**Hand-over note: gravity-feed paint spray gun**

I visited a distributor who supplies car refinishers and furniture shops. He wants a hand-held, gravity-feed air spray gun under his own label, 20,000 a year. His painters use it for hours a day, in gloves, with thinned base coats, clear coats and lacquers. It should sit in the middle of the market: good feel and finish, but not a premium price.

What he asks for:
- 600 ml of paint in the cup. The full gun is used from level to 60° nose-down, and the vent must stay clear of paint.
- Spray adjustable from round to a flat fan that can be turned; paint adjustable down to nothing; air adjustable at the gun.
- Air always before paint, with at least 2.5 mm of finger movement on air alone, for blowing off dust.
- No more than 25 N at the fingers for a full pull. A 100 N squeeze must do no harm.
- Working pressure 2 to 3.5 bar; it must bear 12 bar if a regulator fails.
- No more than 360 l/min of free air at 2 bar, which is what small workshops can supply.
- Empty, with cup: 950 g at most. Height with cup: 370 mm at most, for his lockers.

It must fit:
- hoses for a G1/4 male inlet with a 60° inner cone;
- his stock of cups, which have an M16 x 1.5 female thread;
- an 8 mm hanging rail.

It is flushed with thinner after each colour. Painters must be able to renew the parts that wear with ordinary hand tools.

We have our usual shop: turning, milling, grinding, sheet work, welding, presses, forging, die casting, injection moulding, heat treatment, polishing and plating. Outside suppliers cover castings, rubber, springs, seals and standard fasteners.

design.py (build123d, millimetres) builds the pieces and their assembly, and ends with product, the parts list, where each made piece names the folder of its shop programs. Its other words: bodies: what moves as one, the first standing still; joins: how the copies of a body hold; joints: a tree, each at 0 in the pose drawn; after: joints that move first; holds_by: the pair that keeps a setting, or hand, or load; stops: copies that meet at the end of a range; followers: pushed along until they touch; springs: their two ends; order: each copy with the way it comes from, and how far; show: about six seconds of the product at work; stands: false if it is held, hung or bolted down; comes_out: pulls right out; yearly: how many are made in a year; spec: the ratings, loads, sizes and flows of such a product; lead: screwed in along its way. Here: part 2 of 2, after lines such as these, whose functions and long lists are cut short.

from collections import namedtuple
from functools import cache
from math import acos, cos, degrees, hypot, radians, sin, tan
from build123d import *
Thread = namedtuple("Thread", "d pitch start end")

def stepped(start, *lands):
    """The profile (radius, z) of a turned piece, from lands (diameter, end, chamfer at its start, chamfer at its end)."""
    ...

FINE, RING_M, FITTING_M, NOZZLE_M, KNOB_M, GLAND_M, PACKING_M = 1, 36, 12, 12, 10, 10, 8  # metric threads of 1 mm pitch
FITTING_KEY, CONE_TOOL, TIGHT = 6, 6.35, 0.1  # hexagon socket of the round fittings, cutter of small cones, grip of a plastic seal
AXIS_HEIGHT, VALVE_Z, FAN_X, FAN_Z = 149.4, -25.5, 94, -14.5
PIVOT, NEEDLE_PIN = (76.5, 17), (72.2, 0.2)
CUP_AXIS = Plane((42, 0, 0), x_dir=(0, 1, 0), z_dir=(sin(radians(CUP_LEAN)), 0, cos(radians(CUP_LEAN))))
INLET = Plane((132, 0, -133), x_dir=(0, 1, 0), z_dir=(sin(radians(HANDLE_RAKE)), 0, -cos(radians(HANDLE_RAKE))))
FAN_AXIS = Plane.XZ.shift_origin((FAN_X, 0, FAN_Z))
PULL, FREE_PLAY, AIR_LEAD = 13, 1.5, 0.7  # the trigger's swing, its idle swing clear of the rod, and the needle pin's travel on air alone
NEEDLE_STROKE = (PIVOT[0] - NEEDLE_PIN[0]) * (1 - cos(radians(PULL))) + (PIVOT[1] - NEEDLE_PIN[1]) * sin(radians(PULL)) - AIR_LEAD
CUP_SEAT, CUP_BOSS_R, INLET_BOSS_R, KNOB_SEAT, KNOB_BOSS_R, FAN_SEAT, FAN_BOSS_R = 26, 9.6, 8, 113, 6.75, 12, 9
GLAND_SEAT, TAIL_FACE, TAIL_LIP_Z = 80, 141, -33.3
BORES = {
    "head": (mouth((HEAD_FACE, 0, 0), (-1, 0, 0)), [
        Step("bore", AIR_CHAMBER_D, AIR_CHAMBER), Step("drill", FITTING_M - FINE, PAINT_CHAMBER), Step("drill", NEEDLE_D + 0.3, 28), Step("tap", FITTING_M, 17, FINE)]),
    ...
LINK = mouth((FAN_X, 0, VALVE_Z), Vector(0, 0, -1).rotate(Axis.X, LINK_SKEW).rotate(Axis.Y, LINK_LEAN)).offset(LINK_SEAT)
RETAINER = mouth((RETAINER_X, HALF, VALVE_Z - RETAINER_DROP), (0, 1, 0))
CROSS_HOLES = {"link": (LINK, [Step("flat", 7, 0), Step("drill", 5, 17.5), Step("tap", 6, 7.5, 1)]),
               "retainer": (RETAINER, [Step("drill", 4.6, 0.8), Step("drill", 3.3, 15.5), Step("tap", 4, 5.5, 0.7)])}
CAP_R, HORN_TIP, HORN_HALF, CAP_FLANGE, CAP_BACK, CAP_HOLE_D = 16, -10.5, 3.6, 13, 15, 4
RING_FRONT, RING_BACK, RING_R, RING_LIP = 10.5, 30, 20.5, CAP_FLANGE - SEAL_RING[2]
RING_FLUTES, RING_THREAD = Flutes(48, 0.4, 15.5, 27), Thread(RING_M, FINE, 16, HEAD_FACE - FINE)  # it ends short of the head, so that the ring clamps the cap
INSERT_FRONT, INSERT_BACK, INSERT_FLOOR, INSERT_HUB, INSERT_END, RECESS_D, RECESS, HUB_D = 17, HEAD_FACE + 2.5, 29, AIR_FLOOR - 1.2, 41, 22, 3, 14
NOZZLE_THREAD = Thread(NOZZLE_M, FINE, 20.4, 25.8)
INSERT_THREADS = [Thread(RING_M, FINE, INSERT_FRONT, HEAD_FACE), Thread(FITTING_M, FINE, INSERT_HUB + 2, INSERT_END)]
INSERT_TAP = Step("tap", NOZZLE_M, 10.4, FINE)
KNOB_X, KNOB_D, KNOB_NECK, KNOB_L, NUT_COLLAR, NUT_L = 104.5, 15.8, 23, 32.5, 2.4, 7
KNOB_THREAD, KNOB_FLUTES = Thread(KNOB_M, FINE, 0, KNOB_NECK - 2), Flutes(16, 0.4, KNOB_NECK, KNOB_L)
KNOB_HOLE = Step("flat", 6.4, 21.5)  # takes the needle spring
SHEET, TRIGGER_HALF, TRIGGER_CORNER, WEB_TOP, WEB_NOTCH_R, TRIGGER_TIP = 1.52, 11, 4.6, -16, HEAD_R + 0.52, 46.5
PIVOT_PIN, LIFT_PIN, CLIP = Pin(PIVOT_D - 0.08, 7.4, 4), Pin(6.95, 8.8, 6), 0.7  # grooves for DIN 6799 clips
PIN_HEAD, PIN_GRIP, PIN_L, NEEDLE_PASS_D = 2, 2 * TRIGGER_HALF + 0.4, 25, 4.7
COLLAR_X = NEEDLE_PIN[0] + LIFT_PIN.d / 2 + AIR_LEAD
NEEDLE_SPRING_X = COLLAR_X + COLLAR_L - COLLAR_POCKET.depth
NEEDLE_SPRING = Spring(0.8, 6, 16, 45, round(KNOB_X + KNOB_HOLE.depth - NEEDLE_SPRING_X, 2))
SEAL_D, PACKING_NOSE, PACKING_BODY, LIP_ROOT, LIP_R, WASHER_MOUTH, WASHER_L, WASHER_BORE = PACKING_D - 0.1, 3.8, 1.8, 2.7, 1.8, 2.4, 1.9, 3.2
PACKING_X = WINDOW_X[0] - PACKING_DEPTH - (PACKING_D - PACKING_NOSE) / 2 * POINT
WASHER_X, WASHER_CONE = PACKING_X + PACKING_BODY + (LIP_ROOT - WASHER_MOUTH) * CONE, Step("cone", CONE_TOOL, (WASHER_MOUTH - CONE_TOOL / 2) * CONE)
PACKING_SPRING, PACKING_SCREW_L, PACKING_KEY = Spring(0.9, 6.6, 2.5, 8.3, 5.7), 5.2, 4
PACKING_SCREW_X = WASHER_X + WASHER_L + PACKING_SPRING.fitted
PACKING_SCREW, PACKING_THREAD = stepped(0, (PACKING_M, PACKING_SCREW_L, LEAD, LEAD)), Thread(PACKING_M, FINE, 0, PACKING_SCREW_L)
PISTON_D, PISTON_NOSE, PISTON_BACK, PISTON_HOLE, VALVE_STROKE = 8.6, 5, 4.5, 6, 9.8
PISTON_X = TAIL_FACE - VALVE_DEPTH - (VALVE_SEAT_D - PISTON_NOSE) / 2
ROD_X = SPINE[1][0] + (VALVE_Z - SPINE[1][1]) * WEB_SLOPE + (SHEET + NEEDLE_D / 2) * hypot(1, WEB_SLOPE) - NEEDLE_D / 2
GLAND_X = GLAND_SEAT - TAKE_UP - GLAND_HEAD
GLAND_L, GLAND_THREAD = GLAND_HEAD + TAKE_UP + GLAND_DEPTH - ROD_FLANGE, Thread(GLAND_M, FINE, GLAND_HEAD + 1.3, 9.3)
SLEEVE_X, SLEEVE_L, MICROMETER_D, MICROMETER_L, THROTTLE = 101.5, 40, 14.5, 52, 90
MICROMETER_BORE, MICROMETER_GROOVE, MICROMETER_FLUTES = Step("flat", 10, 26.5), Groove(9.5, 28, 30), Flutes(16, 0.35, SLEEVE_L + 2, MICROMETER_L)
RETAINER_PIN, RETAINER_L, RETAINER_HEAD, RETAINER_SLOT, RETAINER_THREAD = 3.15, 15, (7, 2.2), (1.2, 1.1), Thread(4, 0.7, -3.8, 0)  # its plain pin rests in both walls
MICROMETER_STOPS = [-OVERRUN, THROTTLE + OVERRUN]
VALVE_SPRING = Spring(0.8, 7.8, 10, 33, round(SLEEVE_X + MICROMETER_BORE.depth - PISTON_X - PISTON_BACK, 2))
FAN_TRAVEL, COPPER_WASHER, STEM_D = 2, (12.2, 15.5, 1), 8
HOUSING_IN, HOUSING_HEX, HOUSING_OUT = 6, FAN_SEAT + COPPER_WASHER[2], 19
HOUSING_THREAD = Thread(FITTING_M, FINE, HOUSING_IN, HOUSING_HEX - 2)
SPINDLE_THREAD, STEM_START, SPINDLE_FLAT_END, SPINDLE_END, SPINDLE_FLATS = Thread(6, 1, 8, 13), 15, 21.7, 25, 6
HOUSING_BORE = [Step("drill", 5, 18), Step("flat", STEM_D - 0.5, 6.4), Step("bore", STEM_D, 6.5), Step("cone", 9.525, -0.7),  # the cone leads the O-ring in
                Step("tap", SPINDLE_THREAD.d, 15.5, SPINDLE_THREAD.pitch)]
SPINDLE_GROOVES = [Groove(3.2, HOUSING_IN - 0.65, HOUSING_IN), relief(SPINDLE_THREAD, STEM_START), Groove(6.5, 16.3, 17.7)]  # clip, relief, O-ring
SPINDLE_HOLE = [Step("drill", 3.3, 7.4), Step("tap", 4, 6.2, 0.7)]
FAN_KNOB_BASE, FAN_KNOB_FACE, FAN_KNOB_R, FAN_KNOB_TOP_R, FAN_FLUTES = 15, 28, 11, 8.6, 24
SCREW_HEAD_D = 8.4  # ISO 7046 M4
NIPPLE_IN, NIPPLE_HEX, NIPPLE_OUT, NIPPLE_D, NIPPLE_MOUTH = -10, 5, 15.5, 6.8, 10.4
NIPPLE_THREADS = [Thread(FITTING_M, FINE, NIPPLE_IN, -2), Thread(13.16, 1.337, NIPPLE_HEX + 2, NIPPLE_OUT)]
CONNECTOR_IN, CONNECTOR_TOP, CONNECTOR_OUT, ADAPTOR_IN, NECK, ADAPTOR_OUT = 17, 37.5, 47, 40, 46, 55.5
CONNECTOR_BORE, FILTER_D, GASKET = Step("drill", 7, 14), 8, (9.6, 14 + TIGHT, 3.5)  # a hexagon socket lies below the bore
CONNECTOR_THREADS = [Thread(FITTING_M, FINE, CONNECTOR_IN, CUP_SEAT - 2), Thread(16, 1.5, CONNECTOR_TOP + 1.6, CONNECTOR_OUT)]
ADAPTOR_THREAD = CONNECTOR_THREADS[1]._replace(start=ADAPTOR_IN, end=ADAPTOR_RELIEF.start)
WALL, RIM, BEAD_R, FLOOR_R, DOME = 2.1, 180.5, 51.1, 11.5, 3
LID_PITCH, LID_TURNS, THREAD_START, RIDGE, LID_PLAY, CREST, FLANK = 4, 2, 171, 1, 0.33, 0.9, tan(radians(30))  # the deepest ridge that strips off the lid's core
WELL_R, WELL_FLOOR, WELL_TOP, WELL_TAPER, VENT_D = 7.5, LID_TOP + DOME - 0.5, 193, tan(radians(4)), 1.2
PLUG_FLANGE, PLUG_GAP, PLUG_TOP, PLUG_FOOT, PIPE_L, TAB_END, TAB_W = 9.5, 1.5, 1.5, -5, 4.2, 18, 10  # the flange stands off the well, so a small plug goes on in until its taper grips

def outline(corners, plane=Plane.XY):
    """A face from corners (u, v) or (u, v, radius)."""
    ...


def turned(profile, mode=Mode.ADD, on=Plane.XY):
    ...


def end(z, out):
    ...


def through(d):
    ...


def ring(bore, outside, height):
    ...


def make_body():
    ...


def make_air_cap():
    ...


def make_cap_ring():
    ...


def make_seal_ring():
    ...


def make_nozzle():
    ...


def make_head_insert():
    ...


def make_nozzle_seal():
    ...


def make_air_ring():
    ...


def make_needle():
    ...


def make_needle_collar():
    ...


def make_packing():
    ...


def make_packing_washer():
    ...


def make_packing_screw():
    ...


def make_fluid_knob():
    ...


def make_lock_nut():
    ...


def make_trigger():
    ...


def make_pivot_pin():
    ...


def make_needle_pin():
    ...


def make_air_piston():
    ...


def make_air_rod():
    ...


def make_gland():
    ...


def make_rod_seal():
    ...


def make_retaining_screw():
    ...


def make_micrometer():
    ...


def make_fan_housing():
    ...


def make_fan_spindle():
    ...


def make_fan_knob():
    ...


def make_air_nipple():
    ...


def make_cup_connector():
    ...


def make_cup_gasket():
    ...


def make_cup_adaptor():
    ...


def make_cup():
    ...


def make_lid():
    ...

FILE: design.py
def make_vent_plug():
    r, pipe = WELL_R + TIGHT / 2 + PLUG_GAP * WELL_TAPER, VENT_D / 2 + 0.9
    foot = r + PLUG_FOOT * WELL_TAPER
    with BuildPart() as part:
        with BuildSketch():  # flange and pull tab
            Circle(PLUG_FLANGE)
            with Locations((TAB_END / 2, 0)):
                SlotOverall(TAB_END, TAB_W)
        extrude(amount=PLUG_TOP, taper=2)
        turned([(foot, PLUG_FOOT), (r, 0)])
        turned([(foot - 0.9, PLUG_FOOT), (foot - 1, 0, 0.4)], Mode.SUBTRACT)
        turned([(pipe, -PIPE_L), (pipe + 0.1, 0)])
        through(VENT_D)
    return part.part


def make_spring(spring):
    """The room that the fitted coil takes."""
    return ring(spring.outer - 2 * spring.wire, spring.outer, spring.fitted)

def make_needle_spring():
    return make_spring(NEEDLE_SPRING)


def make_valve_spring():
    return make_spring(VALVE_SPRING)

def make_packing_spring():
    return make_spring(PACKING_SPRING)


def o_ring(bore, cord):
    with BuildPart() as part:
        Torus((bore + cord) / 2, cord / 2)
    return part.part


def e_clip(groove, outside, thickness):
    with BuildPart() as part:
        add(ring(groove, outside, thickness))
        with Locations((outside / 2, 0, 0)):
            Box(outside, 0.83 * groove, 5, mode=Mode.SUBTRACT)
    return part.part


def set_screw(d, length, key):
    with BuildPart() as part:
        turned([(0.38 * d, -length), (d / 2, 0.12 * d - length), (d / 2, 0)])
        with BuildSketch():
            RegularPolygon(key / 2, 6, major_radius=False)
        extrude(amount=-d / 2, mode=Mode.SUBTRACT)
    return part.part


def knob_screw():
    r = SCREW_HEAD_D / 2
    with BuildPart() as part:
        turned([(1.6, -8), (2, -7.6), (2, -0.4 - (r - 2)), (r, -0.4), (r, 0)])
        for angle in (20, 110):
            extrude(outline([(-2.4, 0), (-0.7, -2.2), (0.7, -2.2), (2.4, 0)], Plane.XZ.rotated((0, 0, angle))), 0.5, both=True, mode=Mode.SUBTRACT)
    return part.part


def paint_filter():
    flange = GASKET[2] - 0.9  # trapped under the adaptor, with room for the gasket's squeeze
    with BuildPart() as part:  # its frame; the mesh in the windows is left out
        turned([*stepped(-7, (CONNECTOR_BORE.d - 0.1, 0, 0.3, 0), (GASKET[0] - 0.2, flange, 0, 0)), (FILTER_D / 2 - 0.2, flange), (3.2, 30)])
        turned([(2.7, -7), (2.4, 29)], Mode.SUBTRACT)
        with Locations((0, 0, 17.8)):
            Box(10, 3, 22, mode=Mode.SUBTRACT)
            Box(3, 10, 22, mode=Mode.SUBTRACT)
    return part.part


GUN = Pos(0, 0, AXIS_HEIGHT)
CUP, FAN = GUN * CUP_AXIS.location, GUN * FAN_AXIS.location


def along(x, z=0):
    """A place on the needle's axis, or on one parallel to it."""
    return GUN * Plane.YZ.shift_origin((0, 0, z)).offset(x).location


def across(centre, y):
    return GUN * Plane((centre[0], y, centre[1]), x_dir=(1, 0, 0), z_dir=(0, 1, 0)).location


if __name__ == "__main__":
    assembly = Compound(children=[
        GUN * make_body(),  # Body-1
        along(0) * make_head_insert(),  # Head insert-1
        along(0) * make_air_ring(),  # Air ring-1
        along(INSERT_FRONT) * make_nozzle_seal(),  # Nozzle seal-1
        along(RING_LIP) * make_seal_ring(),  # Seal ring-1
        along(0) * make_nozzle(),  # Nozzle-1
        along(0) * make_air_cap(),  # Air cap-1
        along(0) * make_cap_ring(),  # Cap ring-1
        along(0) * make_needle(),  # Needle-1
        along(COLLAR_X) * make_needle_collar(),  # Needle collar-1
        along(NEEDLE_SPRING_X) * make_needle_spring(),  # Needle spring-1
        along(PACKING_X) * make_packing(),  # Packing-1
        along(WASHER_X) * make_packing_washer(),  # Packing washer-1
        along(WASHER_X + WASHER_L) * make_packing_spring(),  # Packing spring-1
        along(PACKING_SCREW_X) * make_packing_screw(),  # Packing screw-1
        along(KNOB_X) * make_fluid_knob(),  # Fluid knob-1
        along(KNOB_SEAT) * make_lock_nut(),  # Lock nut-1
        GUN * make_trigger(),  # Trigger-1
        across(PIVOT, -TRIGGER_HALF) * make_pivot_pin(),  # Pivot pin-1
        across(PIVOT, PIN_GRIP - TRIGGER_HALF) * e_clip(PIVOT_PIN.groove_d, 9, CLIP),  # Pivot clip-1
        across(NEEDLE_PIN, -TRIGGER_HALF) * Rot(0, 0, (PULL - FREE_PLAY) / 2) * make_needle_pin(),  # Needle pin-1
        across(NEEDLE_PIN, PIN_GRIP - TRIGGER_HALF) * e_clip(LIFT_PIN.groove_d, 12, CLIP),  # Needle pin clip-1
        along(PISTON_X, VALVE_Z) * make_air_piston(),  # Air piston-1
        along(ROD_X, VALVE_Z) * make_air_rod(),  # Air rod-1
        along(PISTON_X + PISTON_BACK, VALVE_Z) * make_valve_spring(),  # Valve spring-1
        along(GLAND_X, VALVE_Z) * make_rod_seal(),  # Rod seal-1
        along(GLAND_X, VALVE_Z) * make_gland(),  # Gland-1
        along(SLEEVE_X, VALVE_Z) * make_micrometer(),  # Micrometer-1
        along(SLEEVE_X + MICROMETER_GROOVE.start + 1, VALVE_Z) * o_ring(9.5, 1.5),  # Micrometer O-ring-1
        GUN * RETAINER.location * make_retaining_screw(),  # Retaining screw-1
        GUN * LINK.location * set_screw(6, 6, 3),  # Plug-1
        FAN * Pos(0, 0, FAN_SEAT) * ring(*COPPER_WASHER),  # Copper washer-1
        FAN * make_fan_housing(),  # Fan housing-1
        FAN * make_fan_spindle(),  # Fan spindle-1
        FAN * Pos(0, 0, SPINDLE_GROOVES[2].start + 0.7) * o_ring(SPINDLE_GROOVES[2].d, 1),  # Spindle O-ring-1
        FAN * Pos(0, 0, HOUSING_IN - 0.6) * e_clip(3.2, 7, 0.6),  # Spindle clip-1
        FAN * make_fan_knob(),  # Fan knob-1
        FAN * Pos(0, 0, FAN_KNOB_FACE) * knob_screw(),  # Knob screw-1
        GUN * INLET.location * make_air_nipple(),  # Air nipple-1
        CUP * make_cup_connector(),  # Cup connector-1
        CUP * Pos(0, 0, CONNECTOR_OUT) * make_cup_gasket(),  # Cup gasket-1
        CUP * make_cup_adaptor(),  # Cup adaptor-1
        CUP * Pos(0, 0, CONNECTOR_OUT) * paint_filter(),  # Filter-1
        CUP * make_cup(),  # Cup-1
        CUP * make_lid(),  # Lid-1
        CUP * Pos(0, 0, WELL_TOP + PLUG_GAP) * make_vent_plug(),  # Vent plug-1
    ])


def made(name, material, finish, *threads, **more):
    piece = {"folder": name.lower().replace(" ", "_"), "material": material, "finish": finish, **more}
    return {name: piece | ({"threads": list(threads)} if threads else {})}


def male(thread):
    return {"male": True, "d": thread.d, "pitch": thread.pitch, "from": [0, 0, thread.start], "to": [0, 0, thread.end]}


def female(thread):
    return male(thread) | {"male": False}


def tapped(at, steps):
    """The threads of a stepped hole; each begins under the wider steps."""
    taps = [(tap, max([s.depth for s in steps if s.d > tap.d + 0.5], default=0)) for tap in steps if tap.kind == "tap"]
    return [{"male": False, "d": tap.d, "pitch": tap.pitch, "from": at.offset(-start).origin, "to": at.offset(-tap.depth).origin} for tap, start in taps]


def spot(x, z=0, y=0):
    return [x, y, z + AXIS_HEIGHT]


def put(way, travel, *copies):
    return [{"put": [copy if copy[0] == "@" or copy[-1].isdigit() else copy + "-1"], "from": way, "travel": travel} for copy in copies]


def group(name, first, *steps):
    return [{"group": name, "steps": [{"put": [first + "-1"]}, *[step for some in steps for step in some]]}]


FRONT, REAR, LEFT, RIGHT, ABOVE = [-1, 0, 0], [1, 0, 0], [0, -1, 0], [0, 1, 0], CUP_AXIS.z_dir
BRASS, STAINLESS, SPRING_WIRE, PLATED, WHITE = "brass C360", "stainless steel 303", "stainless steel 304", "nickel", "#ecebf0 plastic"  # the wire is drawn to spring temper
KNOB_TURN = int(360 * NEEDLE_STROKE / KNOB_THREAD.pitch)
PAINT_IN, AIR_IN = (CUP * Pos(0, 0, 100)).position, (GUN * INLET.location * Pos(0, 0, NIPPLE_OUT - 3)).position

product = {
    "name": "Gravity-feed spray gun",
    "yearly": 20000,
    "pieces": {
        **made("Body", "aluminium 6061-T6", "chrome", *[t for way in (*BORES.values(), *CROSS_HOLES.values()) for t in tapped(*way)]),
        **made("Head insert", BRASS, "brass", *map(male, INSERT_THREADS), female(Thread(NOZZLE_M, FINE, INSERT_FRONT + RECESS, INSERT_FRONT + INSERT_TAP.depth))),
        **made("Seal ring", "HDPE", WHITE),  # at its free size; the ring's thread squeezes it
        **made("Nozzle", STAINLESS, "stainless steel", male(NOZZLE_THREAD)),
        **made("Air cap", "brass CW617N", PLATED),
        **made("Cap ring", BRASS, PLATED, female(RING_THREAD)),
        **made("Needle", STAINLESS, "stainless steel"),
        **made("Needle collar", BRASS, "brass"),
        **made("Needle spring", SPRING_WIRE, "stainless steel"),
        **made("Packing", "PTFE", WHITE),  # at its free size; its spring presses the washer's cone onto it with 32 N
        **made("Packing spring", SPRING_WIRE, "stainless steel"),
        **made("Packing screw", BRASS, "brass", male(PACKING_THREAD)),
        **made("Fluid knob", BRASS, PLATED, male(KNOB_THREAD)),
        **made("Lock nut", BRASS, PLATED, female(KNOB_THREAD._replace(end=NUT_L))),
        **made("Trigger", "structural steel S355", "chrome"),  # cold-forming strip S355MC
        **made("Pivot pin", "stainless steel 304", "stainless steel"),
        **made("Needle pin", "stainless steel 420", "stainless steel"),
        **made("Air piston", "HDPE", WHITE),
        **made("Air rod", STAINLESS, "stainless steel"),
        **made("Valve spring", SPRING_WIRE, "stainless steel"),
        **made("Gland", BRASS, PLATED, male(GLAND_THREAD)),
        **made("Micrometer", BRASS, PLATED),
        **made("Fan housing", BRASS, PLATED, male(HOUSING_THREAD), *tapped(end(HOUSING_OUT, 1), HOUSING_BORE)),
        **made("Fan spindle", BRASS, "brass", male(SPINDLE_THREAD), *tapped(end(SPINDLE_END, 1), SPINDLE_HOLE)),
        **made("Fan knob", "zinc", PLATED),
        **made("Air nipple", BRASS, PLATED, *map(male, NIPPLE_THREADS)),
        **made("Cup connector", BRASS, PLATED, *map(male, CONNECTOR_THREADS)),
        **made("Cup gasket", "PTFE", WHITE),  # at its free size; the cup's thread squeezes it
        **made("Cup adaptor", BRASS, PLATED, female(ADAPTOR_THREAD)),
        **made("Cup", "PP", WHITE),
        **made("Lid", "PP", WHITE),
        **made("Vent plug", "HDPE", WHITE),
        **made("Air ring", "HDPE", WHITE, flexible=True),
        **made("Nozzle seal", "PTFE", WHITE),
        **made("Packing washer", BRASS, "brass"),
        **made("Rod seal", "PTFE", WHITE),  # at its free size; the gland squeezes it
        **made("Retaining screw", "stainless steel 304", "stainless steel", male(RETAINER_THREAD)),
        "Copper washer": {"bought": "sealing washer DIN 7603 12 x 15.5 x 1", "material": "copper", "finish": "copper"},
        "Pivot clip": {"bought": "DIN6799 4", "finish": "stainless steel"},
        "Needle pin clip": {"bought": "DIN6799 6", "finish": "stainless steel"},
        "Spindle clip": {"bought": "DIN6799 3.2", "finish": "stainless steel"},
        "Micrometer O-ring": {"bought": "ORING 9.5x1.5", "material": "rubber FKM"},
        "Spindle O-ring": {"bought": "ORING 6.5x1", "material": "rubber FKM"},
        "Plug": {"bought": "ISO4026 M6x6", "finish": "stainless steel"},
        "Knob screw": {"bought": "countersunk cross-head screw ISO 7046 M4x8", "material": "stainless steel 304", "finish": "stainless steel",
                       "threads": [male(Thread(4, 0.7, -2.6, -8))]},
        "Filter": {"bought": "push-in paint filter 7 x 37, nylon mesh", "material": "PA6", "finish": WHITE, "grams": 1}},
    "bodies": {
        "frame": ["Body-1"],
        "trigger": ["Trigger-1", "Pivot pin-1", "Pivot clip-1", "Needle pin-1", "Needle pin clip-1"],  # both pins turn freely in its cheeks
        "needle": ["Needle-1", "Needle collar-1"],
        "air valve": ["Air piston-1", "Air rod-1"],
        "fluid knob": ["Fluid knob-1"],
        "lock nut": ["Lock nut-1"],
        "micrometer": ["Micrometer-1", "Micrometer O-ring-1"],
        "fan knob": ["Fan spindle-1", "Spindle O-ring-1", "Spindle clip-1", "Fan knob-1", "Knob screw-1"],
        "cap ring": ["Cap ring-1", "Seal ring-1"],  # the seal ring lies loose in it and slips
        "air cap": ["Air cap-1"],
        "cup": ["Cup-1", "Cup adaptor-1", "Cup gasket-1"],
        "lid": ["Lid-1", "Vent plug-1"]},
    "joins": [
        ["Needle collar-1", "Needle-1", "press"], ["Air piston-1", "Air rod-1", "overmould"], ["Cup-1", "Cup adaptor-1", "overmould"],
        ["Cup gasket-1", "Cup adaptor-1", "press"], ["Vent plug-1", "Lid-1", "press"], ["Filter-1", "Cup connector-1", "rests"],
        ["Nozzle seal-1", "Head insert-1", "press"], ["Nozzle-1", "Nozzle seal-1", "press"],
        ["Knob screw-1", "Fan spindle-1", "glue"],  # each glue is anaerobic locker and sealant in a thread, which a tool undoes
        *[[copy, "Body-1", "glue"] for copy in ("Head insert-1", "Air nipple-1", "Cup connector-1", "Plug-1")]],
    "joints": [
        # The first three ranges hold for the fluid knob as drawn: they shorten as it goes in and lengthen as it comes out
        {"name": "trigger", "type": "hinge", "on": "frame", "moves": "trigger", "at": spot(*PIVOT), "axis": LEFT, "range": [-FREE_PLAY, PULL]},
        {"name": "air valve", "type": "slide", "on": "frame", "moves": "air valve", "at": spot(PISTON_X, VALVE_Z), "axis": REAR, "range": [0, VALVE_STROKE]},
        {"name": "needle", "type": "slide", "on": "frame", "moves": "needle", "at": spot(COLLAR_X), "axis": REAR, "range": [0, NEEDLE_STROKE]},
        {"name": "fluid knob", "type": "screw", "on": "frame", "moves": "fluid knob", "at": spot(KNOB_SEAT), "axis": REAR, "pitch": KNOB_THREAD.pitch,
         "range": [-KNOB_TURN, 360 * KNOB_HOLE.depth / KNOB_THREAD.pitch], "comes_out": True,
         "after": {"lock nut": KNOB_TURN + 90}, "holds_by": ["Lock nut-1", "Body-1"]},
        {"name": "lock nut", "type": "screw", "on": "fluid knob", "moves": "lock nut", "at": spot(KNOB_SEAT), "axis": REAR, "pitch": KNOB_THREAD.pitch,
         "range": [0, 360 * (KNOB_X + KNOB_NECK - KNOB_SEAT - NUT_L)]},
        {"name": "micrometer", "type": "hinge", "on": "frame", "moves": "micrometer", "at": spot(TAIL_FACE, VALVE_Z), "axis": REAR, "range": MICROMETER_STOPS,
         "holds_by": ["Micrometer O-ring-1", "Body-1"]},
        {"name": "fan knob", "type": "screw", "on": "frame", "moves": "fan knob", "at": spot(FAN_X, FAN_Z, -FAN_SEAT), "axis": RIGHT, "pitch": SPINDLE_THREAD.pitch,
         "range": [0, 360 * FAN_TRAVEL / SPINDLE_THREAD.pitch], "holds_by": ["Spindle O-ring-1", "Fan housing-1"]},
        {"name": "cap ring", "type": "screw", "on": "frame", "moves": "cap ring", "at": spot(INSERT_FRONT), "axis": FRONT, "pitch": RING_THREAD.pitch,
         "range": [0, 360 * (RING_BACK - INSERT_FRONT)], "comes_out": True},
        {"name": "air cap", "type": "hinge", "on": "frame", "moves": "air cap", "at": spot(CAP_BACK), "axis": REAR, "after": {"cap ring": 90},
         "holds_by": ["Air cap-1", "Nozzle-1"]},
        {"name": "cup", "type": "screw", "on": "frame", "moves": "cup", "at": (CUP * Pos(0, 0, NECK)).position, "axis": ABOVE, "pitch": ADAPTOR_THREAD.pitch,
         "range": [0, 360 * (CONNECTOR_OUT - ADAPTOR_IN) / ADAPTOR_THREAD.pitch], "comes_out": True},
        {"name": "lid", "type": "screw", "on": "cup", "moves": "lid", "at": (CUP * Pos(0, 0, RIM)).position, "axis": ABOVE, "pitch": LID_PITCH,
         "range": [0, 360 * (LID_TURNS + 0.5)], "comes_out": True}],
    "followers": [
        {"joint": "air valve", "between": ["Air rod-1", "Trigger-1"], "toward": -1},
        {"joint": "needle", "between": ["Needle collar-1", "Needle pin-1"], "toward": -1}],

    "stops": [
        {"joint": "trigger", "at": -FREE_PLAY, "between": ["Trigger-1", "Body-1"]},
        {"joint": "trigger", "at": PULL, "between": ["Needle pin-1", "Needle collar-1"]},  # by way of the collar, which meets the fluid knob
        {"joint": "needle", "at": NEEDLE_STROKE, "between": ["Needle collar-1", "Fluid knob-1"]},
        {"joint": "air valve", "at": 0, "between": ["Air piston-1", "Body-1"]},
        {"joint": "needle", "at": 0, "between": ["Needle-1", "Nozzle-1"]},
        {"joint": "fluid knob", "at": -KNOB_TURN, "between": ["Fluid knob-1", "Needle collar-1"]},
        {"joint": "lock nut", "at": 0, "between": ["Lock nut-1", "Body-1"]},
        *[{"joint": "micrometer", "at": at, "between": ["Micrometer-1", "Retaining screw-1"]} for at in MICROMETER_STOPS],
        {"joint": "fan knob", "at": 0, "between": ["Spindle clip-1", "Fan housing-1"]},
        {"joint": "fan knob", "at": 360 * FAN_TRAVEL / SPINDLE_THREAD.pitch, "between": ["Fan spindle-1", "Body-1"]},
        {"joint": "cup", "at": 0, "between": ["Cup gasket-1", "Cup connector-1"]},
        {"joint": "lid", "at": 0, "between": ["Lid-1", "Cup-1"]}],
    "springs": [
        {"copy": "Packing spring-1", "from": ["frame", spot(PACKING_SCREW_X)], "to": ["frame", spot(WASHER_X + WASHER_L)]},  # on the washer, which follows the packing as it wears
        {"copy": "Needle spring-1", "from": ["needle", spot(NEEDLE_SPRING_X)], "to": ["fluid knob", spot(KNOB_X + KNOB_HOLE.depth)]},
        {"copy": "Valve spring-1", "from": ["air valve", spot(PISTON_X + PISTON_BACK, VALVE_Z)], "to": ["micrometer", spot(SLEEVE_X + MICROMETER_BORE.depth, VALVE_Z)]}],
    "order": [
        {"put": ["Body-1"]},
        *put(INLET.z_dir, 20, "Air nipple"), *put(ABOVE, 30, "Cup connector"), *put(LINK.z_dir, 12, "Plug"),
        *group("fan spindle", "Fan spindle", put(LEFT, 15, "Spindle O-ring")),
        *group("fan valve", "Fan housing", put(LEFT, 25, "@fan spindle"), put([1, 0, 0], 12, "Spindle clip"), put(RIGHT, 18, "Copper washer")),
        *put(LEFT, 25, "@fan valve", "Fan knob", "Knob screw"),
        *group("gland", "Gland", put(REAR, 14, "Rod seal")), *put(FRONT, 70, "@gland"),
        *group("air valve", "Air rod", put(REAR, 12, "Air piston")),  # moulded on
        *group("micrometer", "Micrometer", put(FRONT, 35, "Micrometer O-ring")),
        *put(REAR, 90, "@air valve", "Valve spring", "@micrometer"), *put(RIGHT, 18, "Retaining screw"),
        *put(REAR, 65, "Packing", "Packing washer", "Packing spring", "Packing screw"), *put(FRONT, 45, "Air ring", "Head insert", "Nozzle seal", "Nozzle"),
        {"put": ["Trigger-1"], "path": [[-3, 0, 0], [0, 0, -60], [-40, 0, 0]]},
        *put(LEFT, 30, "Pivot pin", "Needle pin"), *put(FRONT, 10, "Pivot clip", "Needle pin clip"),
        *group("needle", "Needle", put(REAR, 10, "Needle collar")),
        *group("fluid knob", "Fluid knob", put(FRONT, 18, "Lock nut")),
        *put(REAR, 130, "@needle", "Needle spring", "@fluid knob"),
        *put(FRONT, 45, "Air cap", "Seal ring", "Cap ring"),
        *group("cup", "Cup adaptor", put(ABOVE, 15, "Cup"), put(-ABOVE, 12, "Cup gasket")),  # the cup is moulded on
        *put(ABOVE, 45, "Filter", "@cup"),
        {"put": ["Lid-1"], "from": ABOVE, "travel": 22, "lead": LID_PITCH, "at": (CUP * Pos(0, 0, RIM)).position},
        *put(ABOVE, 12, "Vent plug")],
    "show": [
        {"move": {"trigger": PULL}, "seconds": 1}, {"move": {"fan knob": 360, "micrometer": THROTTLE / 2}, "seconds": 1.2}, {"move": {"trigger": 0}, "seconds": 0.6},
        {"move": {"cap ring": 90}, "seconds": 0.4}, {"move": {"air cap": 90}, "seconds": 0.8}, {"move": {"cap ring": 0}, "seconds": 0.4},
        {"move": {"trigger": PULL}, "seconds": 1}, {"move": {"trigger": 0}, "seconds": 0.6}],
    "stands": False,
    "spec": {
        "grams": 842, "mates": [["Air nipple-1", "G1/4"], ["Cup connector-1", "M16x1.5"]],
        "loads": [{"joint": "trigger", "newtons": 100}, {"in": "Body-1", "bar": 12}],
        "work": [{"drive": "trigger", "by": "finger", "out": "needle", "travel": NEEDLE_STROKE}],
        "flows": [
            {"of": "air", "bar": 3.5, "in": AIR_IN, "out": spot(2.5, 2.7), "open": {"trigger": PULL}, "shut": {"trigger": 0}},
            {"of": "air", "bar": 3.5, "in": AIR_IN, "out": spot(-1.8, 9.7), "open": {"trigger": PULL}, "shut": {"trigger": PULL, "fan knob": 720}},
            {"of": "paint", "bar": 0.02, "in": PAINT_IN, "out": spot(0.5, 0.52), "open": {"trigger": PULL}, "shut": {"trigger": 0}}]}}
